Factories run many pumps, fans and conveyors from motor control centres, and a failed starter stops production. They need a plug-in motor starter unit, or "bucket": a drawer that feeds, switches and protects one three-phase motor, and that one fitter can swap while its neighbours run.

It is NEMA size 1: 480 V, 60 Hz, up to 27 A, with 120 V control for a remote start contact and class 20 overload protection. Door and unit must stay locked until the main contacts open. The handle must never show "off" over a welded contact. An electrician with a screwdriver may still open the door under power.

The bay is 400 mm wide and 330 mm high, beside a wireway on the right. Front and rear lips of the shelf above hang to 307 mm over the floor, and a lock may catch them. Round vertical bus bars, 16 to 19 mm, stand at 103 mm pitch, 62 mm behind the unit; the middle one is 48.5 mm right of its centre. A 5 mm earth bar stands 100 mm left. Other starter variants will share the frame.

The maker is a switchgear firm with press, machining, welding, moulding, winding, electronics and finishing shops, and suppliers of castings, forgings, extrusions, powder parts, springs and catalogue components.

| Target | Value |
|---|---|
| Volume | 20,000 a year |
| Factory cost | at most $450 |
| Mass | at most 17 kg |
| Push to plug in | at most 300 N |
| Bars out of place sideways | up to 1.5 mm |
| Pull on handle, contact welded | 150 N, no damage |
| Short-circuit rating | 25 kA at 480 V |
| Overload setting | 10 to 27 A, no exchanged parts |
| Bare supply phases apart | 25.4 mm through air, 50.8 mm over surfaces |
| Door opening | at least 90° |
| Padlock at off | 7 mm shackle |

**Design reasoning**

**What the brief asks of the parts**

1. *Currents.* A motor start draws about 6 × 27 = 162 A. Short-circuit protection must ignore that, while overload protection must follow 10 to 27 A. 8 AWG wire, 8.4 mm², carries 27 / 8.4 = 3.2 A/mm².

2. *Forces.* A pull of 150 N at the grip's end, 80 mm from the pivot, gives 12 N m. Through a 12 mm crank that is 1.0 kN when the crank stands square to its link, and by estimate 1.3 kN at the worst angle. This sizes the switching linkage.

**Fitting a starter under a 307 mm lip**

3. *Two columns.* Breaker, contactor and overload relay in one column measure 130 + 92 + 72 = 294 mm. That leaves 13 mm for every wire bend, so it loses. I put the breaker on the right above the control transformer, and the contactor above its relay on the left. The frame is 305 high and 205 deep, open toward the wireway.

4. *Handle on the frame.* A door-mounted handle needs a coupling that finds its shaft at each closing, and leaves no handle on the unit when the door opens. Mine stands on a post and passes through a 39.5 × 229.5 slot in the door. A collar lines the slot. The door hangs at the left on concealed hinges, and a slotted stay stops it at 100°.

5. *One plate for all variants.* The back plate is 355 × 305 × 2 DC01 steel. Besides this unit's threads it has 84 holes for the family. The cost aim decides the process: a die pierces them together, where a laser would trace each one.

**Gripping bars that are never quite in place**

6. Three phosphor bronze jaws, each with two blades of 27 × 1.5, float 2 mm along the bars and rock sideways. Their free gap is 13.7 mm at the rounded throat, so a 16 mm bar opens them by 2.3 and a 19 mm bar by 5.3. Spring steel behind the blades keeps the pressure. Fixed jaws would put the bars' error into the housing. The housing is BMC, a glass-filled thermoset that resists tracking.

**Breaking a fault, and a weld**

7. *A magnetic breaker, not fuses.* One blown fuse leaves the motor on two phases. A breaker opens all three poles and resets at the handle. Each pole has a six-turn coil; a dial sets the trip from 120 to 300 A. A steel latch releases the mechanism even with the handle held. Twelve steel plates per pole split the arc.

8. *Made here.* At 20,000 a year the moulds and dies are spread thinly, and the operating linkage can be designed into the breaker. This serves the cost aim.

9. *A rigid link.* A cable cannot push 1.3 kN, and pushing is what opens a weld. A flat S355 link joins the crank to a bail round the breaker. The bail's arm is 12 × sin 50° / sin 21° = 25.7 mm, so 100° at the handle gives 42° there. An eccentric pin shifts the link's length by ±1.4 mm to take up tolerances. A 3 mm strut ties the breaker's cradle to the handle's base, so the force does not pass through the thin frame.

10. *Forced opening.* Steel toes push the crossbar open if its springs have not. The bar then carries about 20 N m. In a 15 mm journal that is 16 × 20,000 / (π × 15³) = 30 MPa, so the bar is SMC, with longer fibres than the BMC round it.

**Three locks from one movement**

11. The bail lifts an interlock bar by 2 × 32 × sin 21° = 23 mm, from 305 to 328 mm, behind the rear lip. It also lets a hook drop into the door's catch. With the door open, a sprung pawl falls into the link's notch and bars the handle at off. Screwdriver access defeats hook and pawl. A guard fin on the handle's base has an 8 mm padlock hole.

**Switching and watching the motor**

12. *Contactor.* Four bridges break twice each, with 4 mm gaps and 2 mm overtravel in a 6 mm stroke. The fourth keeps the coil on after a remote start contact has joined terminals 2 and 3. Flux in the 14 × 20 core is 120 / (4.44 × 60 × 1,250 × 280 × 10⁻⁶) = 1.29 T.

13. *Overload.* A bimetal heater covers about 1.5:1, so 10 to 27 A would take three sets. Instead, three 2,000-turn current transformers feed a board with one dial, 9 to 27 A. At 27 A each gives 13.5 mA, which also charges the trip solenoid's store. No separate supply is needed, which helps the cost.

14. *Control power.* A standard EI 78 core carries the 75 VA transformer. At 480 V and 1,560 turns its 26 × 36 tongue sees 1.23 T.

**Making 20,000 a year**

- Frame plates and door: die-cut, bent on a brake, painted. They are too large to tumble, so brushes break their long edges.
- Small sheet parts: progressive or compound dies, which asks for bend reliefs and flat blanks.
- Breaker, stab and contactor housings: compression-moulded thermoset, with draft and rounded wall roots.
- Relay case, bobbins, carrier and fuse block: injection-moulded glass-filled PBT.
- Handle, its base and the latch studs: zinc die castings, with threads cut afterwards.
- Magnets: interlocked laminations. Eccentric: sintered steel.
- Bought: stop button, solenoid, potentiometer, fuses, rail terminals, lugs, wire, ties and standard fasteners.

**Assembly order**

1. Fit the earth stud and ground clip to the back plate. Braze the leads to the jaws, close the stab housing and screw it on.
2. Build the breaker's works outside its case, lower them in together and screw them from behind.
3. Fit cradle, breaker and bail. Clamp the breaker's leads before the transformer covers them.
4. Build the contactor and relay, and mount them on the plate; then fit the transformer and fuses.
5. Wire the plate while it lies open, then add braces, bottom, side, top and post.
6. Fit the link. Turn the eccentric until the handle, on its reset stop, latches the breaker, and clamp it.
7. Hang and wire the door; test insulation, earthing and tripping.

**Check against the brief**

- Bay: met. The door is 380 wide and its top is at 317; the frame's top at 305 passes the lips.
- Volume: not shown. The processes suit it, but mould and assembly times must be worked out for 20,000 a year.
- Cost: not costed; the parts list must be priced against $450 before release. The common plate, tooled breaker and self-powered relay serve it. Edge brushing needs watching.
- Mass: met by estimate, 13.8 of 17 kg.
- Plug-in push: to be tested. I expect about 250 N. In 1.5 mm sheet a flange bend of the top plate might yield from about 220 N, so that plate is 2 mm thick, which bears 220 × (2 / 1.5)² = 391 N and costs about 0.3 kg.
- Bars 1.5 mm out: to be tested; estimated float is 1.8 mm.
- 150 N on a welded contact: to be tested. The handle should stop about 25° short of off, with the interlock bar about 3 mm above the lip's edge. A bar 2 mm shorter would overlap the lip by only about 1 mm, and a live unit might slip past that. The test must show that the 3 mm overlap holds at the worst tolerances. At that stop the door's hook enters its catch by only about 3 mm; both fits need a tolerance sum. The link is the weak spot: 2 mm thick, it would bear 0.58 kN as a pinned strut, and 2.3 kN only if its heads held both ends flat. It is 3 mm thick, for 0.58 × 1.5³ = 1.96 kN even when pinned. Its middle stands 1.7 mm off the handle, so 1.3 kN bends the crank's screw with 2.2 N m, and the screw's shoulder stays seated all round only under a clamp of about 2 kN. Tightening to 2.4 N m gives 2,400 / (0.2 × 4) = 3,000 N; the test must show that the handle's zinc thread keeps enough of it. The eccentric has a wider seat and a steel thread. The breaker's mechanism frame needs the same test, and the crossbar's stress at its slots and spring pockets, outside the journals, must still be worked out.
- 25 kA: to be tested. The breaker's tips are silver-tungsten, which stands fault arcs better than the contactor's silver tin oxide; its heating at 27 A needs testing too.
- Overload setting: met, 9 to 27 A. Class 20 tripping: to be tested.
- Spacing: to be measured. The tightest surface path, between the line lugs, is about 53 mm by estimate, against 50.8. The shortest way through air must still be worked out against 25.4 mm.
- Door: met, 100° against 90°.
- Padlock: met, 8 mm hole for a 7 mm shackle.

Two points stay open. One breaker pole alone trips at 1.3 to 1.4 times the dial's setting; the buyer must be asked whether that will do. The stab leads flex at their brazed ends because the jaws float; their fatigue life must be worked out, or a clip added beside the braze.

design.py (build123d, millimetres) builds the pieces and their assembly, and ends with product, the parts list, where each made piece names the folder of its shop programs. Its other words: bodies: what moves as one, the first standing still; joins: how the copies of a body hold; joints: a tree, each at 0 in the pose drawn; stops: copies that meet at the end of a range; loops: pins that close a linkage; followers: pushed along until they touch; springs: their two ends; order: each copy with the way it comes from, and how far; show: about six seconds of the product at work; along: threaded on before the wire is fixed; pushed: stays until it is moved on; part_of: the larger machine; yearly: how many are made in a year; spec: the ratings, loads, sizes and flows of such a product; drives: what moves each axis; tools: tool points with their payload; harnesses: wires and cables with their ends, holds and runs, cut to length. Part 1 of 8:

FILE: design.py
"""Plug-in motor starter unit (bucket) for a motor control centre: NEMA size 1, 480 V, 27 A, coil 120 V.

The stabs point to -y and the door faces +y. The origin is the middle of the back plate's lower outside edge.
"""
from itertools import pairwise
from math import acos, asin, atan2, copysign, cos, degrees, dist, hypot, radians, sin, tan

from build123d import *


# ---------------------------------------------------------------- Common sizes
THICK, THIN = 2, 1.5  # sheet; every inside bend radius is one thickness
WALL, DECK, DRAFT, SLIDE_DRAFT, SHUT_OFF, BLEND = 2.5, 3, 1, 0.5, 3, 0.5  # mouldings
ROOT_R, RIB_R, ROOT_CHAMFER = DECK / 2, 1, 1  # inside corners of thermoset walls and ribs, and the chamfer on what lies in them
EDGE_BREAK, BRUSH_REACH = 0.25, 12  # what the brush takes off a sheet's cut edges; it misses the shorter ones, in the bends' reliefs
PLAY = 0.2
GRIP, PLASTIC_GRIP, RIB_W = 0.03, 0.09, 0.8  # interference of reamed press fits, and of crush ribs
CLEAR = {2.9: 3.2, 3: 3.4, 4: 4.5, 4.2: 4.8, 5: 5.5}
PILOT = {2.2: 1.7, 2.9: 2.6, 4.2: 3.8}  # in thermosets and glass-filled plastics 0.9 d at the mouth, and 0.85 d at the bottom
LOCK_WASHER = {3: (5.6, 1), 4: (7, 1.2)}  # DIN 7980: outside, thickness
SERRATED = {4: (8, 0.5), 5: (10, 0.6)}  # DIN 6798 A; these lock the screws and carry the earth from plate to plate
COLLAR_H = {(3, THIN): 1.3, (3, THICK): 1, (4, THIN): 1.5, (4, THICK): 1.7}  # extruded round a thread of that size, in that sheet
STANDOFF_D, TAP_LEAD = 7.1, 2.5
POWER_D, BOND_D = 5.4, 3.5  # 600 V wires of 8 and 14 AWG; the first's cross-linked insulation bears the 1.7e6 A2s of a rated fault

# ---------------------------------------------------------------- Frame
WIDTH, HEIGHT, DEPTH = 355, 305, 205
EDGE = WIDTH / 2
NOTCH_X, NOTCH_Z, NOTCH_R = -129, 50.5, 14
CORNER_X, CORNER_Z = -166, 281
LEAD_GAP, LEAD_GAP_Z = (-120, 25), 276
BACK_FLANGE, BACK_LIP = 85, 14
TIE_SLOTS = [(-145.5, -1), (-19, 1), (33.5, -1), (162, 1)]  # x, and the side of the tongue's root
TIE_SLOT, TIE_TONGUE, TIE_SLOT_Z = (12.5, 35), (9, 9.5), 177
PATTERN = {  # one pattern serves every variant of the unit: diameter, then x and z
    9.2: [(-133, 152.5), (-90.5, 27.5), (136.5, 24.5), (136.5, 277.5)],
    4.1: [
        *[(-109, z) for z in (92, 107.5, 114)],
        *[(-104, z) for z in (52, 59.5, 77.5)],
        *[(-93, z) for z in (16.5, 86, 94)],
        *[(-68, z) for z in (48.5, 72, 78.5, 91, 106.5, 123.5)],
        *[(-59, z) for z in (52, 59.5, 77.5)],
        *[(-55, z) for z in (92, 107.5, 114)],
        *[(-22, z) for z in (48.5, 72, 78.5, 91, 106.5, 123.5)],
        *[(x, z) for x in (71, 125.5) for z in (90, 105.5, 112)],
        *[(x, z) for x in (75, 121) for z in (50, 75.5)],
        (-33, 16), (-33, 86), (-11, 16), (-11, 93.5), (20.5, 70), (21.5, 61.5), (44.5, 165.5), (61.5, 59),
        (66.5, 74.5), (83, 58), (83, 117.5), (121, 57.5), (128.5, 218.5), (136.5, 73.5), (141.5, 58), (154.5, 117),
    ],
    3.5: [
        (-93, 136.5), (-58, 136.5), (-92, 67.5), (-57.5, 67.5), (87.5, 135), (122.5, 135), (87.5, 65.5), (122.5, 65.5),
        (-72, 34.5), (12, 33.5), (66.5, 33), (151.5, 32), (-12, 202.5), (-7.5, 67), (71, 153), (153, 215.5),
        (122.5, 249), (92, 254.5), (90, 278),
    ],
    2.9: [(-108, 168.5), (-83, 168.5), (-99.5, 107.5), (-61.5, 107.5), *[(2.5 + 9.5 * k, 93) for k in range(4)]],
}
SIDE_X = EDGE - 2 * THICK  # inner face of the side plate
OPEN_X = -125  # the top and bottom plates end here, toward the wireway
PAN_FLANGE, PAN_SCREW, BOTTOM_LIP, FRAME_HOLE = 26, 18, 12, 4.8
SIDE_SCREW_Y, POST_SCREW_Y = (25, 68, 192), (150, 168)
PAN_SCREW_Z = (PAN_SCREW, HEIGHT - PAN_SCREW)
DIE_PILOT, DIE_PILOT_Y = 5, 130
POST_X, POST_Y, POST_FACE_Z, POST_WEB_Z, POST_WEB, POST_FLANGE = -186, 200, (29, 289), (10, 293), 58, 24
POST_SLOT, POST_SEAT = 26, (7, 12)  # for the drive link, and for the hook's spring
POST_RAMP, POST_RAMP_ANGLE = 8, 15  # at each end of its face; the door's latches ride up it and draw the door in by 2
BRACE_X, BRACE_ZS = -156.5, (63.5, 272)  # the upper brace takes the stabs' push and guides the interlock bar
BRACE_SCREWS = [(BRACE_X, z) for z in BRACE_ZS]
BRACE_W, BRACE_TOE, BRACE_JOGGLE, BRACE_SCREW_Y, BRACE_L = 25, 9, (130, 160), 185, 191
EARTH_AT, EARTH_FAN, EARTH_TIP = (20.5, 120), 45, 4.5  # three lugs fan out from this stud
EARTH_SCREW, BONDING_NUT = (5, 30), (8, 4.7)  # a nut on a serrated washer locks it; the motor's earth lies next, under a nut of its own
CLIP_AT, CLIP_W, CLIP_H, CLIP_REACH, CLIP_T = (100, 280), 21, 20, 25, 1
CLIP_LEAF_END, CLIP_LEAF_LEAN, CLINCH_D = 9, 4, 5.4

# ---------------------------------------------------------------- Stabs: X across, Y up, Z out of the back plate
STAB_AT, STAB_PITCH = (-48.5, 229.5), 103
STABS = [(k * STAB_PITCH, 0) for k in (-1, 0, 1)]
CAP_DEPTH, CAP_WALL, CAP_DRAFT, CAP_EDGE_R = 35, 3, 1.5, 2
CAP_HALF, CAP_TOP_HALF, CAP_TOP, CAP_SHOULDER, CAP_BOTTOM = 134.5, 101, 72, 25, -21.5
CAP_NOTCH, CAP_NOTCH_TOP = (24.5, 79), -4.5
WELLS = [(s * STAB_PITCH / 2, 33.5) for s in (-1, 1)]
WELL_MOUTH, WELL_FOOT, WELL_FLOOR = 22, 14, 4
CAP_SCREWS = [(s * STAB_PITCH / 2, 10.5) for s in (-1, 1)]
CAP_RECESS, CAP_RIB, CAP_INSERT, CAP_INSERT_LINE = 8, (32, 6.5, 2.5), (45.5, 57.5), 0.5
CAP_SCREW_SEAT, CAP_BOSS_D, CAP_KEEPER_YS = 10, 13, (-8, 10)
CAP_RIBS = [(s * x, y) for s in (-1, 1) for x, y in ((77, 43), (25.5, 65.5))]
EJECTORS = [(s * x, y) for s in (-1, 1) for x, y in ((103, 57), (127, 21.5), (67.5, 19), (35.5, 19))]
CAP_MARKS = {6.8: EJECTORS, 5.3: [(s * 85.5, -16.3) for s in (-1, 1)], 14.5: [(-STAB_PITCH, 41)]}  # left by the mould's pins: diameter, then places
BLADE_H, BLADE_T, JAW_FLOAT = 27, 1.5, 2
JAW_ROOT, JAW_THROAT, JAW_TIP = (13, 16), (7.4, 62), (13.5, 70)  # centre line; grips a round bus bar of 16 to 19
JAW_CHAMFER, BACKUP_W, BACKUP_T, BACKUP_END = 6, 14, 1.5, 59  # each blade presses a bar of 16 with about 45 N
JAW_TAB, JAW_TAB_W, JAW_RIVET_HOLE = 24, 8, 4.1
JAW_RAIL_L, JAW_RAIL_YS, JAW_CHEEK, JAW_CHEEK_X = 14, (-9.5, 11.5), (16, 8), 16.3  # the jaw shifts and rocks in them, so its throat follows a bar 1.8 to either side
BARRIER_L, BARRIER_XS = 34, (22, 81)
BUSHING_Y, BUSHING_L, BUSHING_BORE, DOME_D, DOME_H = 58, 12, 7, 11.5, 10
BUSHING_MOUTHS = 2.5, 1.5  # their radii inside and outside the housing, where the leads bend

# ---------------------------------------------------------------- Breaker: X to the right and Y up from the front, Z toward the door
BREAKER_AT, BREAKER, BREAKER_POLE = (-82, 12, 195), (90, 130, 68), 30
PHASES = [k * BREAKER_POLE for k in (-1, 0, 1)]
BREAKER_FLOOR, BREAKER_SEAM, HOOD_L, CHANNEL_W, CHANNEL_L = 10, 38, 104, 24, 99
BAY_W, BAY_ENDS = 41.5, (-23.5, 22)  # the middle channel widens for the mechanism
SILL_H = 4.5  # between the mechanism and the line strap: 10 through air, 17 over the surface
SKIRT_GAP, SKIRT_Z = 3, 17.5  # the cover's skirt shields the line lugs
SEAM_TONGUE, SEAM_TONGUE_YS, WIRE_NOTCH_WS = (2, 7.5), ((-56, -35), (28, 56)), (9, 10.8)  # the tongues' width and depth
SPOUT_L = 8  # round each supply lead: 50.8 over the surface between the line lugs
APRON_H, SPIGOT_D, SPIGOT_H = 13, 9, 10.5  # the cover laps the base: 16 over the surface from a release to the outside, 14 to a mounting screw
BACK_SHEET = (88, 128, 0.5)
BREAKER_HOLES = [(s * BREAKER_POLE / 2, y) for s in (-1, 1) for y in (-56, 56)]
BREAKER_COVER_SCREWS = [(x, y) for x in (-40.5, 40.5) for y in (-60.5, 60.5)]
BOX_LUG, BOX_LUG_BORE, BOX_LUG_FLOOR, BOX_LUG_Y, LUG_SCREW = (12, 10, 16), (8.4, 8), 2, 57.5, (6, 8)
STRANDS_H = 3  # a lead's bare end, as the lug's screw squeezes it
BREAKER_TIP, BREAKER_TIP_Y, LINE_SCREW_Y, LINE_SCREW_BOSS = (5, 6, 1.5), 32, 46, 0.5
RUNNER_YS, COIL_TAG_H = (35.3, 51), 8.5
CHUTE_W, CHUTE_THROAT, CHUTE_ENDS, CHUTE_WALL, CHUTE_VENT = 22.6, 14.4, (25.6, 48.3), 2, (11, 1.2)
ARC_PLATES, ARC_PLATE_W, ARC_PLATE_T, ARC_PLATE_PITCH = 12, 18, 0.8, 2.5
SHOULDER_GAP = ARC_PLATE_W - 2  # the shoulders beside it keep the plates in their chute
ARC_PLATE_ZS = [15 + k * ARC_PLATE_PITCH for k in range(ARC_PLATES)]
CHUTE_LEVELS = BREAKER_FLOOR, ARC_PLATE_ZS[-1] + ARC_PLATE_T + CHUTE_WALL + PLAY
CROSSBAR_AT, CROSSBAR_D, CROSSBAR_L, CROSSBAR_SWING = (-4, 20), 15, 82, 25  # pivots are given as y and z
ARM_PIVOT, ARM_BOSS, ARM_WIPE, ARM_LIFT, ARM_SPRING_SEAT, ARM_SPRING_D, ARM_SPRING_L = 12, 4, 5, 12.5, -2.5, 5.5, 10
LINK_L, LINK_W, LINK_PIN, LINK_PLAY, LINK_PIN_L, ARM_PIN_L = 16.2, 7.5, 3, 0.1, 8, 10  # the length makes up for the play of the pins
LEVER_AT, LEVER_EYE, LEVER_STOP, LEVER_T, LEVER_PIN, LEVER_RAMP = (15, 48), (0, 51), (6.5, 45.5), 3, 4, 45
LINK_XS = [LEVER_T / 2 + LINK_PLAY + k * (THIN + LINK_PLAY) for k in (0, 1)]  # inner faces of the upper and the lower links
FORK_W, FORK_REACH, FORK_SOLE, ARM_SLOT = 20, 11, 6.5, 2.2  # each arm lies on its fork's floor, so far beyond its pin
ARM_BACK, ARM_HORN, ARM_TAIL_FLOOR = (11, 8), (31, 7), 3  # with the contacts open, the horn stands level with the top arc plate
MECHANISM_W, MECHANISM_SCREWS = 32, [(0, -13), (-7, 12), (7, 12)]  # close to the cheeks, which a welded contact lifts with 700 N each
SPACER_D, SPACER_WALL, SPACER_L = 6, 0.8, (MECHANISM_W - LEVER_T) / 2 - THICK - PLAY
YOKE_W = MECHANISM_W + 2 * (PLAY + THICK)
YOKE_AT, YOKE_REACH, YOKE_BRIDGE, RESET_PIN, RESET_PIN_L = (0, 35), 35, 15, (-9, 26), 40
YOKE_TOE, TOE_R, KICK_ANGLE = (-18.5, -4), 2, 7  # so far past the middle toward off, the yoke's toes meet a crossbar that is still closed
KICK_LUG_W, KICK_LUG_YS = 10, (-16, -12.5)
TOGGLE_SPRING_X, TOGGLE_SPRING_D, TOGGLE_SPRING_WIRE, YOKE_WEB, YOKE_EYE = 9, 8, 1.5, 3, 3
KNEE_PIN_L, KNEE_CHAMFER, KNEE_GROOVE = 24, 0.3, (2, 1.85)
KNEE_GROOVES = [(x - KNEE_GROOVE[1] / 2, x + KNEE_GROOVE[1] / 2) for x in (-TOGGLE_SPRING_X, TOGGLE_SPRING_X)]  # for the springs' hooks
TOGGLE, TOGGLE_SWING, SHIELD_R, SHIELD_T, SHIELD_W, SHIELD_ANGLE = (12, 8, 53), 21, 41.5, 2, 21, 52
TOGGLE_PEG, TOGGLE_COLLAR, COVER_ARCH, SHIELD_FOOT = 3.5, 1.6, SHIELD_R + 2 * PLAY, SHIELD_R * cos(radians(SHIELD_ANGLE))
TOGGLE_OVER = 3.5  # the cover's slot lets it go so far past on
RELEASE_AT, RELEASE_D, RELEASE_SWING, RELEASE_SCREW_Y = (-29, BREAKER_SEAM), 8, 10, -4
RELEASE_PAD, RELEASE_SEAT = (14, 8.3), 2.5  # each armature lies so high over the axis
RELEASE_MAGNET, RELEASE_REACH, RELEASE_ARMATURE_ENDS = (22, 11), 14, (0.5, -19.3)
RELEASE_COIL, RELEASE_BORE, RELEASE_TURNS, RELEASE_WIRE = (17.6, 17), 10.8, 6, (3.15, 2.65)
RELEASE_CORE_D, RELEASE_CORE_H, RELEASE_CORE_THREAD = 10, 13.2, 5.5
RELEASE_PLUNGER_D, RELEASE_PLUNGER_L, RELEASE_PLUNGER_REACH, RELEASE_Y = 8, 12, RELEASE_REACH + 1.1, RELEASE_AT[0] - RELEASE_REACH
RELEASE_SPRING_Y, RELEASE_SPRING_D, RELEASE_SPRING_L, RELEASE_REST = -27, 4.6, 13, (12.5, 15.5)  # the shaft's arm rests so far from its axis
RELEASE_REST_XS = -41, -38  # and between these, on a rib that ends clear of the braids
BRAID_D, BRAID_L, BRAID_TAIL, BRAID_COIL = 2.8, 33, (-16, 11), (7.8, 6.7, 7)  # its free length; where each is brazed to the arm, and to the coil's top turn
BRAID_DIPS, BRAID_LEAN = (74, 60), 20  # its ends' angles to its chord, and its bow's to the pole
SETTING_AT, SETTING_D, SETTING_LEAD, SETTING_THREAD_L, SETTING_SWING = (-32.5, -20), 14, 4, 10, 165  # the dial that sets the tripping current
SETTING_HEAD, SETTING_FLAT, SETTING_L, SETTING_TICK, SETTING_TICK_R, SETTING_STEPS = (16, 3.5), 7.5, 15, (2, 0.8), 6.3, 6
SETTING_ARM_T, SETTING_SPRING_D, SETTING_SLOT, SETTING_WELL = 4.5, 6, (8, 1.2), BREAKER[2] - 6  # it is sunk, clear of the bail
SETTING_Z = SETTING_WELL + SETTING_LEAD * SETTING_SWING / 360  # under its head, in the middle of its range
LATCH_AT, LATCH_T, LATCH_W, LATCH_WEB, LATCH_WEB_Z = (-19.5, 34), 1, 12, (-33.3, -22), 27.5
LATCH_BITE, LATCH_SLACK = 0.5, 0.4  # with the handle off, the lever is pressed so far past the latch
LATCH_TAIL_Y, LATCH_LASH = -34.3, 0.2  # where the release shaft's heel meets it, and after how much travel
ROLLER_AT, ROLLER_D, ROLLER_L, ROLLER_PIN = (-27, 52), 7.8, 9.5, 2  # it is ground from bar of 8
LATCH_SPACER_D, LATCH_SPACER_L = 5, (MECHANISM_W - LATCH_W) / 2 - THICK - PLAY

# ---------------------------------------------------------------- Disconnect
TOGGLE_Y = BREAKER_AT[1] + YOKE_AT[1]
CRADLE_SCREWS = [(-69, 185), (-124, 246), (-82, 236)]
CRADLE_ENDS, CRADLE_TONGUE_W = (-2, 63), 48
BAIL_REACH, BAIL_W, BAIL_T, BAIL_ACCESS = 47, 26, 3, 7  # with the handle off, a screwdriver reaches the breaker's dial through it
STRUT_T, STRUT_W, STRUT_Z, STRUT_YS = 3, 26, 243, (12, 110, 180)  # where it starts, and where it slopes down to the handle's base
ECCENTRIC_D, ECCENTRIC_BORE, ECCENTRIC_THROW, ECCENTRIC_HEAD, LINK_EYE = 11, 5.1, 1.4, (14, 2.5), 18
HANDLE_AT, HANDLE_W, HANDLE_SWING = (-153, 238, 162), 26, 100  # when on, the handle's pointers land on its base
HANDLE_RESET = 8  # pressed so far past off, it latches a tripped breaker again
HANDLE_MAKES, HANDLE_BREAKS, HANDLE_TRIPPED = 78, 36, 42  # where the contacts snap shut and open, and where it rests after a trip
HUB_R, FIN_R, FIN_T, BOSS_R, BOSS_W, FORK_GAP, HANDLE_PIN = 16, 52, 6, 34, 13.6, 15, 6
FORK_DRAFT, BASE_THREAD = 0.7, 12
BASE_ENDS, BASE_H, BASE_EDGE_R, HANDLE_EDGE_R, POINTER_R, POINTER_REACH = (-90, 74), 21, 3, 2.8, 8, 43
HANDLE_PIVOT = HANDLE_AT[1] - POST_Y
HANDLE_GRIP = [(13, -50, 20), (13, -81.5, 12), (42, -81.5, 12), (42, -52, 20), (13, -19, 10)]  # y, z and radius of each corner
HANDLE_TAPER, HANDLE_GRIP_W = (-50, -84), 16  # the grip narrows between these levels
HANDLE_HOLLOW, HANDLE_WEB = [(16.5, -54, 10), (16.5, -78, 10), (38.5, -78, 10), (37.5, -45, 7)], 3
HANDLE_HEEL = (-11, -33)
BASE_SCREWS, BASE_BOSS_D, WAVE_D, WAVE_T, WAVE_SEAT = (-78, 62), 11, 12, 0.25, 0.45
PADLOCK_D, PADLOCK_R, PADLOCK_ANGLE = 8, 43, 127
CRANK_R, DRIVE_LINK_W = 12, 13
CRANK_START = -90 - HANDLE_SWING / 2
BAIL_ARM = CRANK_R * sin(radians(HANDLE_SWING / 2)) / sin(radians(TOGGLE_SWING))
BAIL_X = (HANDLE_AT[0] - HANDLE_W / 2, -25)
CRADLE_X = (BAIL_X[0] + BAIL_T + PLAY, BAIL_X[1] - BAIL_T - PLAY)
PIVOT_D, PIVOT_SHANK, PIVOT_L, PIVOT_HEAD = 6, 4, THICK + 2 * PLAY, 9
RIVET_HEAD_H, SCREW_HEAD_H, SCREW_L, SCREW_SLOT, BAIL_PIVOT_L = 1.5, 2.4, 5, 1.2, BAIL_T + 2 * PLAY
INTERLOCK_ARM, INTERLOCK_W, INTERLOCK_TOOTH, INTERLOCK_SLOT = 32, 18, (35, HEIGHT), (-25, 2)  # the tooth's y and top
INTERLOCK_GUSSET, INTERLOCK_FRONT = 18, 15  # from its pin up to the gusset, and from its slot's middle to the front edge
INTERLOCK_LIFT = 2 * INTERLOCK_ARM * sin(radians(TOGGLE_SWING))
HOOK_AT, HOOK_REACH, HOOK_SWING, HOOK_SPRING_AT, HOOK_SPRING_L = (170, 151), 40.5, 12.5, (134, 136), 22
HOOK_TOOTH, HOOK_BAR, HOOK_TAB_XS, HOOK_TAB = 2.5, (12, 20), (12, 20), (-11, 16)  # the tab's level and reach
HOOK_WINDOW, DEFEAT_SLOT, DEFEAT_AT = ((8, 21.5), (-17.5, -8)), (11, 3.5), (-138, 135.5)  # in the post, for the tab and for a screwdriver
GATE_AT, GATE_SWING, GATE_BITE, GATE_SPRING_AT = (-147, 163), 22, 4, (-9.5, 6)  # the pawl that bars the handle while the door is open
FINGER_X, FINGER_H, FINGER_FOOT, FINGER_RAMP = -132.5, 12, 20, (8, 8)  # the door's finger, which lifts it

# ---------------------------------------------------------------- Starter: X to the right and Y up from the front, Z toward the door
STARTER_X, STARTER_Y, CONTACTOR_Z, RELAY_Z = 113.5, 9, 212, 125
STARTER_SCREWS = [(x, z) for x in (70, 149) for z in (62, 143.5)]
STARTER_RESTS = [(s * 24, 42) for s in (-1, 1)]
STARTER_FOOT_XS, STARTER_NECK_Y, STARTER_HEAD, STARTER_MARGIN = (-51, 59), -54, (40, 57), 15
EMBOSS_H, EMBOSS_D = 5, 12
POLE = 22
POLES = [POLE * (k - 1.5) for k in range(4)]  # three phases, then the auxiliary pole
BODY_W, BASE_L, BLOCK_L = 93, 64, 92
BODY_LUGS, BODY_LUG_D = [(s * 49, 0) for s in (-1, 1)], 11
BODY_FEET = [(x, y) for x in (-30, 30) for y in (-20, 20)]
BODY_FOOT, BODY_KEY, BODY_KEY_X, COVER_PANEL = (10, 14), (16, 3), 30, (60, 36)
BLOCK_Z, FLOOR_Z, COVER_Z = 56, 66, 90
STROKE, CONTACT_GAP = 6, 4
MAGNET_W, MAGNET_STACK, MAGNET_LEG, MAGNET_CORE, MAGNET_H, ARMATURE_H = 48, 20, 8, 14, 21, 21  # the gap lies inside the coil
PAD_T, AIR_GAP = 1, 0.15
STACK_MOST = MAGNET_STACK + 0.5  # a stack may be one lamination over
MAGNET_Z = DECK + PAD_T
ARMATURE_TOP = MAGNET_Z + MAGNET_H + STROKE + ARMATURE_H
ARMATURE_PIN, ARMATURE_PIN_L, ARMATURE_PIN_Z = 3, 24, ARMATURE_TOP - MAGNET_LEG / 2
SHADED, SHADING_T, SHADING_SLOT = 4, 1.5, 2.5
BOBBIN_Z, BOBBIN_H, BOBBIN_FLANGE, BOBBIN_EAR = MAGNET_Z + MAGNET_LEG, 24, 1.5, 1.3
BOBBIN_TUBE, COIL = [(MAGNET_CORE + more, STACK_MOST + more) for more in (3, 16)]
BOBBIN_SCREWS = [(0, s * 23) for s in (-1, 1)]
COIL_TAB, COIL_TAB_X, COIL_TAB_Y, COIL_TAB_Z, COIL_TAB_SEAT = (6.3, 20, 0.8), 10, 22, BOBBIN_H + 0.8, 6
COIL_LEAD_X, COIL_LEAD_Z = 6, BOBBIN_Z + COIL_TAB_Z - 6  # the coil's ends leave it here, behind their tabs
COIL_WINDOW_Z = COIL_LEAD_Z - 2
COIL_TAB_KEY = 2.8  # the bobbin's melt runs through this hole in each tab
RETURN_X, RETURN_SEAT, RETURN_D = 34, 26, 9
CARRIER_L, POST, POST_CORE = 83, (13.5, 8.5), (7, 4.5)
CONTACT_T, CONTACT_W, TIP_D, TIP_T, HORN_T = 2, 10, 7, 1.2, 1
TIP_Y, HORN_Y, CONTACT_SCREW_Y, BAFFLE_Y, TERMINAL_Y = 13, 22, 27.5, 33, 40
CONTACT_GUIDE, CONTACT_GUIDE_Y, HORN_H, VENT_H = (2, 20), 20, 17, 6
BRIDGE_W, BRIDGE_WAIST = 8, 6
BRIDGE_Z = FLOOR_Z + CONTACT_T + 2 * TIP_T + CONTACT_GAP
CONTACT_SPRING_D, CONTACT_SPRING_L = 5.5, 10
NUT_AF, NUT_H = 7, 3.2
LUG_T, LUG_REACH, POWER_BARREL, CONTROL_BARREL = 0.8, 17, 7, 4.5  # crimp barrels for 8 AWG, and for 16 to 14 AWG
CONICAL = {4: (9, 1), 5: (11, 1.2)}  # DIN 6796 washers, pressed flat: outside, thickness
RECEPTACLE_GRIP, RECEPTACLE_L = 7.5, 10
RELAY_W, RELAY_ENDS, RELAY_DECK, RELAY_TOP, RELAY_COVER_END = 112, (-37, 35), 34, 65.5, -21
RELAY_FEET = [(s * POLE, -43.5) for s in (-1, 1)]
RELAY_COVER_SCREWS = [(-45, -10.5), (26.5, 24.5)]
RELAY_TERMINAL_Y, RELAY_PILOT_L = -29.5, 13
RELAY_FOOT, RELAY_BARRIER = (14, 15), (13, 12)
STRAP_W, SLEEVE_L, SLEEVE_T = 8, 30, 0.5
SENSOR_Y, SENSOR, SENSOR_CORE = 7, (10.8, 21.4, 11), (14, 19, 8)  # bore, outside, length
SENSOR_COAT, SENSOR_BOW = 0.15, 0.25  # the epoxy on the core, and how far the turns bow out over each of its faces
SENSOR_Z = RELAY_DECK + CONTACT_T / 2
BOARD_X, BOARD_Y, BOARD_Z, BOARD_T = (-52, 20), (-17, 31), RELAY_DECK + 15, 1.6
BOARD_POSTS = [(-48, 14), (-POLE, -12), (0, 26)]
BOARD_TOP = BOARD_Z + BOARD_T
LEAD_PITCH, SENSOR_PADS, SOLENOID_PADS = 3.6, [(x - 1, -7.5) for x in POLES[:3]], (17, 13.8)  # the middle of each pair of wire holes
DIAL_AT, DIAL_SWING, DIAL_D, DIAL_TOP = (-14, 8), 140, 15, RELAY_TOP - BOARD_TOP + 3
DIAL_HUB_D, DIAL_SHAFT_D, DIAL_FLAT, DIAL_STEPS, DIAL_TICK, DIAL_TICK_R = 9.2, 6, (8, 15), 6, (3, 0.8), 10
POT, DIAL_LUGS = (12, 9.8, 6.8), 8.8  # its body, and the span between its mounting lugs
TRIP_X, TRIP_Z, TRIP_STROKE, TRIP_BITE, TRIP_SPAN = 38.5, RELAY_DECK + 6.5, 2, 1.4, 21
SOLENOID, SOLENOID_END, SOLENOID_SCREWS = (11, 20, 13), 3, (-12, -2)
TRIP_BAR_Y, TRIP_BRIDGE_Y, TRIP_BRIDGE_T, TRIP_SCREW_Y = 10, 16, 1, 9
TRIP_BAR_D, PLUNGER_D, PLUNGER_INSIDE, PLUNGER_SEAT, TRIP_PIN, TRIP_PIN_Y = 8, 4, 11, 4.5, 1.5, 2.3
TRIP_PIN_HOLE = TRIP_PIN + PLAY / 2
TRIP_NOSE_D, TRIP_COLLAR = 4, 1.2
NOSE_GUIDE, NOSE_PLAY = (5, 3), 0.1  # a saddle in the case and a finger in the cover take the paddle's push on the nose
TRIP_BRIDGE_BORE = TRIP_NOSE_D + PLAY
BUTTON_PITCH, BUTTON_Z, BUTTON_STROKE = 95, 150.5, 5.5  # each button ends in its bezel; a sprung cap on its rod takes the stroke that is left over
RESET_AT, TEST_AT = [(s * BUTTON_PITCH / 2, BUTTON_Z - RELAY_Z) for s in (1, -1)]
SLIDE_D, SLIDE_FOOT, SLIDE_TOP, SLIDE_WELL, SLIDE_POP, SLIDE_OVER, PADDLE_W, PADDLE_GAP = 6, 27, 68, 14, 2, 2, 5, 4.5
TEST_SWITCH, TEST_PLUNGER_D, TEST_H, TEST_STROKE = (6, 6, 3.6), 3.5, 18, 0.25
ROD_CAP_D, ROD_CAP_L, ROD_CAP_FLOOR, ROD_CAP_TRAVEL, ROD_CAP_SPRING_L, ROD_CAP_PIN = 10, 25, 2, 4.5, 11, 3.5  # the pin lies so far inside its mouth
ROD_CAP_Y = STARTER_Y + SLIDE_TOP + SLIDE_POP + 0.5  # its face
ROD_TIP_Y = ROD_CAP_Y + ROD_CAP_FLOOR + ROD_CAP_SPRING_L

# ---------------------------------------------------------------- Control transformer, fuses and terminals
TRAFO_AT, TRAFO_SCREW_X = (-45, 60.5), 23
EI, EI_STACK, EI_Z = 78, 36, 20  # EI core 78
EI_LEG = EI / 6
EI_HOLES = [(x * (EI - EI_LEG) / 2, y * 2 * EI_LEG) for y in (-1, 1) for x in (-1, 1)]
SPOOL_L, SPOOL_WALL = EI / 2 - 0.4, 1.6
SPOOL_BORE = (2 * EI_LEG + 0.5, EI_STACK + 0.5)
WINDING_L, WINDING_BUILD, SPOOL_FLANGE, WRAP_T = (SPOOL_L - 3 * SPOOL_WALL) / 2, 8.3, 10.8, 0.3
CHAMBERS = [s * (WINDING_L + SPOOL_WALL) / 2 for s in (-1, 1)]
FUSE_DECK, FUSE_PITCH, FUSE_D, FUSE_L, FUSE_H = 79, 18, 10.3, 38, 9  # fuse 10x38
FUSE_CLIP_Y, FUSE_CLIP_W, FUSE_CLIP_T, FUSE_TAB, FUSE_TAB_W = 14.5, 8, 0.5, 16, 4.8  # 4.8 x 0.5 push-on tab
FUSE_RECEPTACLE, FUSE_NOTCH = (6.4, 8), (8, 23)  # grip and barrel; the deck is cut back under each tab: width, and from where
FUSE_PINCH = 0.4  # the cap springs each jaw so far
FUSE_BARRIER_T, FUSE_BARRIER_H, FUSE_BARRIER_LS, FUSE_LEG_BORE, FUSE_STOP_X = 2.2, 17, (64, 40), 9.6, 4.2
DECK_HALF, DECK_TIE_SLOT, DECK_TIE_BAR, DECK_TIE_X, DECK_TIE_Y = EI / 2 + 1, (5, 2.2), 4, 34, -9  # slots in the deck, for the ties of the windings' leads
LEAD_OUT_YS, LEAD_OUT_XS, LEAD_OUT_PITCH = (-7, 7), (-13, 7), 3.5  # each winding's leads lie on its front, from their joints to their tape
FUSE_CLIPS = [(k * FUSE_PITCH, s * FUSE_CLIP_Y) for k in (-1, 0, 1) for s in (1, -1)]
RAIL_AT, RAIL_L, RAIL_STUD_X = (-62, 160), 112, 50
RAIL_STUDS = [(RAIL_AT[0] + s * RAIL_STUD_X, RAIL_AT[1]) for s in (-1, 1)]
RAIL_W, RAIL_H, RAIL_TROUGH, RAIL_T, RAIL_SLOT, RAIL_PITCH = 35, 7.5, 27, 1, (15, 5.3), 25  # DIN rail 35 x 7.5
POWER_W, CONTROL_W, STOP_W, TERMINAL_L, TERMINAL_ENTRY = 10, 6, 8, 44, 20
POWER_H, CONTROL_H, STOP_H, CLAMP_Y, PLUG_SEAT, PLUG_PIN = 40, 36, 28, 9, 10, 2.5
TWIN_CLAMPS = [(TERMINAL_L / 2, 11, 19), (10, 26, CONTROL_H)]  # a control terminal's two rear clamps: face, entry and top
ENTRY_L, TWIN_SCREW = 3, 6  # the funnel's depth; from a face to its screw
ROW_START = -2 * POWER_W - 2 * CONTROL_W
POWER_XS = [ROW_START + POWER_W * (k + 0.5) for k in range(4)]  # T3, T2, T1, earth
CONTROL_XS = [ROW_START + 4 * POWER_W + CONTROL_W * (k + 0.5) for k in range(4)]  # 1, 2, 3, X2

# ---------------------------------------------------------------- Door: X to the right and Y up from the front, Z out of its face
DOOR_W, DOOR_H, DOOR_DEPTH, DOOR_Y, DOOR_Z = 380, 316, 18, 225, 159
DOOR_SLOT_X, DOOR_SLOT_Y = (136, 175.5), (-111, 118.5)
SLOT_WALL_GAP, SLOT_WALL_TAB, SLOT_WALL_TAB_Y = 1, (12, 14), 102  # a collar on the post lines the slot, and ends so far behind the door
DOOR_LATCHES = [(160, s * 137.5) for s in (1, -1)]
DOOR_BUTTONS = [(x - STARTER_X, BUTTON_Z - DOOR_Z) for x, _ in (RESET_AT, TEST_AT)]
PILOT_AT, PILOT_D, PILOT_STROKE, PILOT_DEPTH, LEGEND_T = (40.5, 9), 30, 4, 46, 0.8  # 30 mm device
PILOT_THREAD_L, PILOT_CAP_D, PILOT_CAP_BORE, PILOT_CAP_ENDS, LEGEND_W, LEGEND_TOP = 12, 24, 10, (6, 16), 37.5, 25
RING_FLATS, RING_D, RING_MOUTH, RING_H, RING_FLANGE, RING_THREAD_L = 35, 33, 27, 15.5, 6, 12.5
PILOT_BLOCK, PILOT_COLLAR_L, PILOT_CLAMP_XS, PILOT_ENTRY = (38, 30), 14, (-10, 10), 11 - PILOT_DEPTH
NAME_AT, NAME_PLATE, NAME_FIELD, NAME_SCREW_X, TAG = (35.5, -98.5), (89, 27.5, 1.5), (61.5, 23.5), 40.5, (68, 12.5, 0.5)
BEZEL_D, BEZEL_H, BEZEL_THREAD, BEZEL_L, BEZEL_FLOOR, ROD_D, ROD_HEAD = 21, 3.5, 16, 22, 16, 6, 12
BEZEL_R, BEZEL_BORE, ROD_HEAD_ENDS = 2.8, 12.5, (-1, 5.5)
BEZEL_PITCH, BEZEL_THREAD_L, BEZEL_SPIGOT, BEZEL_RELIEF, BEZEL_NECK = 1, 12, 1.2, 2, 14.5
ROD_PLAY, ROD_COLLAR, ROD_GROOVE_D, ROD_GROOVE = 0.1, 8, 5, (-BEZEL_L - 0.75, -BEZEL_L)  # for a DIN 6799 clip
ROD_PIN_Z = ROD_CAP_Y + ROD_CAP_L - ROD_CAP_PIN - DOOR_Y
STUD_D, STUD_HEAD, STUD_HEAD_H, STUD_SLOT, STUD_SQUARE, STUD_KEY = 8, 14.5, 4, (1.8, 2.2), 6, (2, 5.6)
STUD_REACH = DOOR_Y - POST_Y + THICK + PLAY
STUD_END, STUD_THREAD = 0.1 - STUD_REACH - THICK, 9
PAWL_REACH, PAWL_W = 20, 13
UNIT_LATCH_AT = (140, 292)  # its hole keeps 3 clear of the lip's bend
HINGE_AT, HINGE_ZS, HINGE_EYE, HINGE_SHOULDER, HINGE_PIN, DOOR_SWING = (183, 214), (55, 255), 4.5, 8, 4, 100
HINGE_GROOVE_D, HINGE_GROOVE = 3.2, (-2 * THICK - 0.95, -2 * THICK - 0.3)  # for a DIN 6799 clip
HINGE_SCREWS = [(-21, z) for z in (-12, -30)]
HINGE_TAB_W, HINGE_TAB, FRAME_LEAF_XS, DOOR_LEAF_XS, DOOR_LEAF_H, HINGE_PIN_L = 24, (-40, 10), (-31, -11), (-36, 3), 22, 7
SIDE_FLANGE, SIDE_SCALLOP = 12, 16
STAY_PIN, STAY_POST, STAY_W, STAY_BOSS, STAY_GAP = (48, HINGE_AT[1]), (63, 184), 15, (14, 4.5), (38, 98)
STAY_Z = THIN + STAY_BOSS[1] + PLAY
CATCH_X, CATCH_Z, CATCH_W, CATCH_H, CATCH_WINDOW, CATCH_GAP = OPEN_X + PLAY + THICK / 2, HOOK_AT[1] + 1.5, 18, 30, 8, 0.2
CATCH_BAR = 3.5  # the hook finds the window with the door up to 6.5 ajar; the pawl bars the handle from 4

# ---------------------------------------------------------------- Wiring: where the bundles run, and what holds them
TIE_BASE, TIE_BASE_T, TIE_BRIDGE, TIE_TUNNEL = 19, 2, (10, 5, 4.5), (5.2, 1.5)  # self-adhesive mounts, for the control wires
LEAD_TIE, TIE_LOCK_H = (12.7, 2), 3.5  # wide, thick; the power leads' ties, 60 apart at most, hold 1,110 N against a fault
LEAD_EAR, LEAD_EAR_T, WELD_FLANGE = 17, 3.5, (5.5, 1)  # their mounts are bolted to weld studs, so far beside the leads
P_CLIP_W, P_CLIP_T, P_CLIP_EAR, PILLAR_L, PILLAR_THREAD = 12, 1, 7.5, 25, (10, 8)  # the ear's hole lies so far beside the bundle
LEAD_BUNDLE, MOTOR_BUNDLE, LOOP_BUNDLE = 13, 11.3, 8  # across the wires in a lead mount, in the motor leads' clip and in the door loop's clips

TRUNK_D, BRANCH_D, PAIR_D = 8.4, 6.8, 6.2  # five, three and two control wires
LEAD_LIFT = TIE_BASE_T + LEAD_TIE[1] + LEAD_BUNDLE / 2  # from a plate to the middle of the leads
LINE_X, LINE_ZS, LINE_MOUNT_ZS, LINE_MOUNT_X, LINE_FORK_X = 14, (110, 289), (175, 235), 66, -28  # the line leads' riser, with its foot and top
MOTOR_CLIP_AT, MOTOR_MOUNT_AT, MOTOR_FORK_X, EARTH_MOUNT_AT = (48, 50), (-30, 104), 78, (2, 48)
TRUNK_X, TRUNK_MOUNT_YS, STRIP_FORK = 22, (95, 58), (-16, 122, 18)  # the control loom on the floor, and where it fans out to the terminals
PRIMARY_FORK, SECONDARY_FORK = (-93, 74, 37), (-9, 118, 36)
RISER_X, RISER_MOUNT_ZS = 45, (85, 148, 235)
BRANCH_Z, BRANCH_MOUNT_XS, BRANCH_MOUNT_YS, CLIMB_AT = 37, (54, 120), (55, 115), (155, 95)  # the door's branch keeps to the walls, clear of the stay
LOOP_Y, LOOP_X, LOOP_Z, LOOP_L = 194, 90, 108, 185  # the slack loop hangs from this y of the side plate and this x of the door
DOOR_RUN_Z, DOOR_MOUNT_XS, DOOR_STUD_Z = 130, (45, 0), 160
GUARD_ZS, GUARD_DEPTH, GUARD_WALL = (70, 138), 5, 1  # on the side plate's edge, beside the loop

SPRINGS = {  # outside, wire, active coils, free length, fitted length
    "Toggle spring": (TOGGLE_SPRING_D, TOGGLE_SPRING_WIRE, 14, 32, 37.8),  # pulls
    "Arm spring": (ARM_SPRING_D, 0.7, 7, 14.5, ARM_SPRING_L),
    "Setting spring": (SETTING_SPRING_D, 1, 11.5, 23.5, SETTING_Z - BREAKER_SEAM - SETTING_ARM_T),
    "Release spring": (RELEASE_SPRING_D, 0.5, 10, 17, RELEASE_SPRING_L),
    "Hook spring": (8, 0.7, 16, 34, HOOK_SPRING_L),
    "Return spring": (RETURN_D, 0.7, 12, 33, ARMATURE_TOP - RETURN_SEAT),
    "Contact spring": (CONTACT_SPRING_D, 0.6, 8, 13.5, CONTACT_SPRING_L),
    "Trip spring": (5.6, 0.35, 8, 12.5, TRIP_BAR_Y - SOLENOID_END),
    "Reset spring": (5.6, 0.35, 18, 18.5, SLIDE_FOOT - SLIDE_WELL),
    "Latch spring": (12.6, 1.1, 7, 38, STUD_REACH - THIN),
    "Unit latch spring": (12.6, 1.1, 7, 38, STUD_REACH - THICK),  # the same spring, behind the top plate's thicker lip
    "Button spring": (11.8, 0.8, 5, 21, BEZEL_FLOOR + ROD_HEAD_ENDS[0]),
    "Reset cap spring": (5.6, 0.4, 12, 18.5, ROD_CAP_SPRING_L),  # 1.6 N with the slide home: its spring and friction take 1, and the solenoid still trips
    "Test cap spring": (5.6, 0.5, 9, 16.5, ROD_CAP_SPRING_L),  # 3 to 5 N
}


# ================================================================ Sketches and features
def polar(radius, angle, centre=(0, 0)):
    return centre[0] + radius * cos(radians(angle)), centre[1] + radius * sin(radians(angle))


def swung(point, angle, centre=(0, 0)):
    """Where a point of a lever lies when the lever, pivoted at centre, is turned by angle."""
    return polar(point[1], angle + 90, polar(point[0], angle, centre))


def bearing(start, end):
    return degrees(atan2(end[1] - start[1], end[0] - start[0]))


def knee(start, first, end, second):
    """Where two links of these lengths meet, to the right of the line from start to end."""
    span = dist(start, end)
    return polar(first, bearing(start, end) - degrees(acos((first**2 + span**2 - second**2) / (2 * first * span))), start)


def both_sides(half):
    """The right half of a profile, followed by its mirror image."""
    return [*half, *[(-p[0], *p[1:]) for p in reversed(half)]]


def outline(corners):
    """A polygon; a third number at a corner is its radius."""
    with BuildSketch() as sketch:
        Polygon(*[c[:2] for c in corners], align=None)
        for corner in corners:
            if len(corner) > 2 and corner[2]:
                fillet(sketch.vertices().sort_by_distance((*corner[:2], 0))[0], corner[2])
    return sketch.sketch


def rects(width, height, at=((0, 0),), r=0):
    with BuildSketch() as sketch:
        with Locations(*at):
            RectangleRounded(width, height, r) if r else Rectangle(width, height)
    return sketch.sketch


def field(xs, ys, r=0):
    """A rectangle between two x and two y."""
    return rects(abs(xs[1] - xs[0]), abs(ys[1] - ys[0]), [(sum(xs) / 2, sum(ys) / 2)], r)


def circles(d, at=((0, 0),)):
    with BuildSketch() as sketch:
        with Locations(*at):
            Circle(d / 2)
    return sketch.sketch


def slots(length, width, at=((0, 0),), angle=0):
    with BuildSketch() as sketch:
        with Locations(*at):
            SlotOverall(length, width, rotation=angle)
    return sketch.sketch


def polygons(flats, sides, at=((0, 0),), angle=0):
    with BuildSketch() as sketch:
        with Locations(*at):
            RegularPolygon(flats / 2, sides, major_radius=False, rotation=angle)
    return sketch.sketch


def spokes(d, width):
    """Eight spokes that reach past a circle of d."""
    with BuildSketch() as sketch:
        with PolarLocations(d / 2, 8):
            Rectangle(d, width)
    return sketch.sketch


def knurled(d):
    """A moulded peg whose ribs crush in a hole of d."""
    return circles(d - PLAY) + (spokes(d, RIB_W) & circles(d + PLASTIC_GRIP))


def dial_arrow():
    """A screwdriver's slot that points along +y."""
    return outline(both_sides([(0.6, -5), (0.6, 3), (2, 3), (0.2, 6.5)]))


def strip(line, t):
    """The section of bent sheet along its centre line; a third number at a bend is its inside radius, else t."""
    points = [Vector(*p[:2]) for p in line]
    normals = [Vector(a.Y - b.Y, b.X - a.X).normalized() for a, b in pairwise(points)]
    faces = {1: [], -1: []}
    for given, point, (before, after) in zip(line, points, pairwise([normals[0], *normals, normals[-1]])):
        radius, turn = given[2] if len(given) > 2 else t, before.cross(after).Z
        for hand, corners in faces.items():
            corner = point + (before + after) * (hand * t / 2 / (1 + before.dot(after)))
            corners.append((corner.X, corner.Y, 0 if abs(turn) < 1e-9 else radius + t * (turn * hand < 0)))
    return outline(faces[1] + faces[-1][::-1])


def pad(sketch, span, plane=Plane.XY, draft=0, mode=Mode.ADD):
    """Extrudes a sketch between two heights over a plane; with draft it narrows toward the second."""
    height = span[1] - span[0]
    solids = extrude(sketch, amount=abs(height), dir=(0, 0, 1), mode=Mode.PRIVATE).solids()
    if draft:
        solids = [solid.draft(solid.faces().filter_by(Plane.XY, reverse=True), Plane.XY, draft) for solid in solids]
    place = plane.offset(span[0]).location
    add([place * (solid if height > 0 else solid.mirror(Plane.XY)) for solid in solids], mode=mode)


def cut(sketch, span, plane=Plane.XY, draft=0):
    pad(sketch, span, plane, draft, Mode.SUBTRACT)


def pad_x(sketch, span, draft=0, mode=Mode.ADD):
    """A sketch in y and z, extruded along x."""
    pad(sketch, span, Plane.YZ, draft, mode)


def cut_x(sketch, span, draft=0):
    pad_x(sketch, span, draft, Mode.SUBTRACT)


def pad_y(sketch, span, draft=0, mode=Mode.ADD):
    """A sketch in x and z, extruded along y."""
    pad(sketch, (-span[0], -span[1]), Plane.XZ, draft, mode)


def cut_y(sketch, span, draft=0):
    pad_y(sketch, span, draft, Mode.SUBTRACT)


def turned(profile, at=((0, 0),), mode=Mode.ADD):
    """A profile of radii and heights, revolved about z at each place."""
    solid = revolve(Plane.XZ * outline(profile), Axis.Z, mode=Mode.PRIVATE)
    add([Pos(*place) * solid for place in at], mode=mode)


def parted_round(d, span):
    """A round bar along x that is moulded with the parting on z = 0; its ends have draft."""
    with BuildPart() as bar:
        for s in (-1, 1):
            pad(field(span, (-d, d)), (0, s * d), draft=DRAFT)
        pad_x(circles(d), span, mode=Mode.INTERSECT)
    add(bar.part)


def tapped_hole(d, drill, depth, at):
    """A blind thread along +z, over a drilled hole that runs on by TAP_LEAD."""
    end = depth + TAP_LEAD
    turned([(0, 0), (d / 2, 0), (d / 2, depth), (drill / 2, depth), (drill / 2, end), (0, end + 0.3 * drill)], at, Mode.SUBTRACT)


def sheet_threads(at, face, t, d=4, plane=Plane.YZ):
    """Tapped holes in a sheet that lies between face and face + t, each with an extruded collar on the far side."""
    span = (face, face + copysign(abs(t) + COLLAR_H[d, abs(t)], t))
    pad(circles(d + abs(t), at), span, plane)
    cut(circles(d, at), span, plane)


def emboss(d, height, t, at):
    """Dimples with a flat of d and walls at 45 degrees, in a sheet between z = 0 and t; t and height have the same sign."""
    flat, root = d / 2, d / 2 + abs(height)
    turned([(0, t), (root, t), (flat, t + height), (0, t + height)], at)
    turned([(0, 0), (root, 0), (flat, height), (0, height)], at, Mode.SUBTRACT)


def blend_roots(piece, level, radius):
    """Rounds the inside corners where walls, ribs and bosses stand on a floor at that level of z."""
    edges = piece.edges().filter_by_position(Axis.Z, level - 0.01, level + 0.01).filter_by(Plane.XY)
    fillet([edge for edge in edges if edge.is_interior], radius)


def sharp_edges(piece):
    """The edges at which two faces of the piece meet at a corner."""
    sides = {}
    for face in piece.faces():
        for edge in face.edges():
            sides.setdefault(edge, []).append(face)
    creases = [edge for edge, faces in sides.items() if faces[0].normal_at(edge @ 0.5).dot(faces[-1].normal_at(edge @ 0.5)) < 0.8]
    return [edge for edge in piece.edges() if edge in creases]


def blend_corners(piece, radius, where=lambda middle: True):
    """Rounds the sharp inside corners that the piece has so far: all, or those whose middle lies where given."""
    fillet([edge for edge in sharp_edges(piece) if where(edge @ 0.5) and edge.is_interior], radius)


def round_core(core, mouth, radius):
    """Rounds the outside corners of a body that will be cut from a moulding, but for those at the level of its mouth."""
    fillet([edge for edge in sharp_edges(core) if abs((edge @ 0.5).Z - mouth) > 0.01 and not edge.is_interior], radius)


def pocket(sketch, span, radius):
    """Drafted pockets from the first level of z to the second, with their inside corners rounded."""
    for plan in sketch.faces():
        with BuildPart() as core:
            pad(plan, span, draft=DRAFT)
            round_core(core, span[0], radius)
        add(core.part, mode=Mode.SUBTRACT)


def break_edges(sheet, open_holes=()):
    """The cut edges of a sheet that is too large for the tumbler, as the brush leaves them; so too the round holes of the given diameters."""
    cut_edges = [edge for edge in sharp_edges(sheet) if (round(2 * edge.radius, 1) in open_holes if edge.is_closed else edge.length > BRUSH_REACH)]
    chamfer(cut_edges, EDGE_BREAK)


def coil_spring(name):  # drawn as the tube that its coils fill
    outer, wire, _, _, fitted = SPRINGS[name]
    with BuildPart() as coil:
        pad(circles(outer) - circles(outer - 2 * wire), (0, fitted))
    return coil.part


def lean(height, draft=DRAFT):
    return height * tan(radians(draft))


# ================================================================ Places
def facing(way, x, y, z):
    """A place whose Z points the given way, and whose Y points up."""
    return Plane((x, y, z), x_dir=Vector(0, 0, 1).cross(Vector(way)), z_dir=way).location


FORE, AFT, RIGHT, LEFT, UP, DOWN = (0, 1, 0), (0, -1, 0), (1, 0, 0), (-1, 0, 0), (0, 0, 1), (0, 0, -1)
FLIP, ALONG_X, ALONG_Y = Rot(180, 0, 0), Rot(0, 90, 0), Rot(-90, 0, 0)
ON_STAB = facing(AFT, STAB_AT[0], 0, STAB_AT[1])
ON_BREAKER = facing(FORE, *BREAKER_AT)
ON_POST = facing(FORE, HANDLE_AT[0], POST_Y, HANDLE_AT[2])
ON_CONTACTOR = facing(FORE, STARTER_X, STARTER_Y, CONTACTOR_Z)
ON_RELAY = facing(FORE, STARTER_X, STARTER_Y, RELAY_Z)
ON_TRAFO = facing(FORE, TRAFO_AT[0], THICK, TRAFO_AT[1])
ON_RAIL = Pos(*RAIL_AT, THIN + RAIL_H)
ON_DOOR = facing(FORE, 0, DOOR_Y, DOOR_Z)
ON_LATCHES = [  # X along the pawl
    ON_DOOR * Pos(*DOOR_LATCHES[0]) * Rot(0, 0, -90),
    ON_DOOR * Pos(*DOOR_LATCHES[1]) * Rot(0, 0, 90),
    facing(FORE, UNIT_LATCH_AT[0], DEPTH, UNIT_LATCH_AT[1]),
]

# The linkage with the handle off, as y and z
BAIL_AT = (TOGGLE_Y, BREAKER_AT[2])
CRANK_PIN, RESET_CRANK_PIN = [polar(CRANK_R, CRANK_START - back, HANDLE_AT[1:]) for back in (0, HANDLE_RESET)]
BAIL_PIN = polar(BAIL_ARM, -90 - TOGGLE_SWING, BAIL_AT)
ECCENTRIC_AT = polar(BAIL_ARM - ECCENTRIC_THROW, -90 - TOGGLE_SWING, BAIL_AT)
INTERLOCK_PIN = polar(INTERLOCK_ARM, -TOGGLE_SWING, BAIL_AT)
INTERLOCK_GUIDE = BAIL_X[0] - PIVOT_L, INTERLOCK_PIN[0], BRACE_ZS[1]  # a rivet in the upper brace
BRACE_HEEL = INTERLOCK_GUIDE[0] - THICK / 2 - BRACE_X
HOOK_TAIL = swung((BAIL_REACH + BAIL_T, -BAIL_W / 2), -TOGGLE_SWING, BAIL_AT)
HOOK_STOP = swung((-22, HOOK_TAIL[1] - HOOK_AT[1] + (PIVOT_D - PLAY / 2) / 2), -HOOK_SWING, HOOK_AT)
POINTER = swung((BASE_H + POINTER_R - HANDLE_PIVOT, POINTER_REACH), -HANDLE_SWING)  # from the handle's pivot
LINK_ANGLE = bearing(BAIL_PIN, CRANK_PIN)
STAY_ANGLE = bearing(STAY_PIN, STAY_POST)
BREAKER_XS = [BREAKER_AT[0] + k * BREAKER_POLE for k in (1, 0, -1)]  # L1, L2, L3
BUSHINGS = [(x - STAB_AT[0], BUSHING_Y) for x in BREAKER_XS]
DOMES = [(x - STAB_AT[0], z - STAB_AT[1]) for x, z in (*CRADLE_SCREWS[1:], BRACE_SCREWS[1])]
GATE_YS = POST_Y - 2 * THICK - PLAY, POST_Y - THICK - PLAY
GATE_FLOOR = BAIL_PIN[1] + lean(GATE_YS[0] - BAIL_PIN[0], LINK_ANGLE) + DRIVE_LINK_W / 2 - GATE_BITE  # of the link's notch
FINGER_Z = GATE_AT[1] - lean(FINGER_X - THIN / 2 - GATE_AT[0], GATE_SWING / 2)  # its lower edge

# The breaker's toggle links: folded when off; when on, 5 degrees short of straight on the lever's stop pin, so that the contacts help to fold them
ARM_PIN = polar(ARM_PIVOT, CROSSBAR_SWING, CROSSBAR_AT)
KNEE_OFF = knee(LEVER_EYE, LINK_L, ARM_PIN, LINK_L)
KNEE_ON = polar(LINK_L, bearing(LEVER_EYE, LEVER_STOP) - degrees(asin((LINK_W + LINK_PIN) / 2 / dist(LEVER_EYE, LEVER_STOP))), LEVER_EYE)
KNEE_SWING = bearing(LEVER_EYE, KNEE_ON) - bearing(LEVER_EYE, KNEE_OFF)
LEVER_SWING = bearing(LEVER_AT, KNEE_ON) - bearing(LEVER_AT, knee(LEVER_AT, dist(LEVER_AT, KNEE_ON), ARM_PIN, LINK_L))
CROSSBAR_ON = bearing(CROSSBAR_AT, knee(CROSSBAR_AT, ARM_PIVOT, KNEE_ON, LINK_L))
TOE_KICK = swung(YOKE_TOE, KICK_ANGLE, YOKE_AT)
KICK_LUG_H = dist(CROSSBAR_AT, TOE_KICK) * sin(radians(bearing(CROSSBAR_AT, TOE_KICK) - CROSSBAR_ON)) - TOE_R
SPRING_ANCHOR = swung((0, YOKE_REACH), TOGGLE_SWING, YOKE_AT)  # the middle of the upper hooks
STRAP_TOP = BREAKER_FLOOR + CONTACT_T
ARM_TIP = swung((BREAKER_TIP_Y - CROSSBAR_AT[0] - ARM_PIVOT, STRAP_TOP + 2 * BREAKER_TIP[2] - CROSSBAR_AT[1]), -ARM_WIPE)
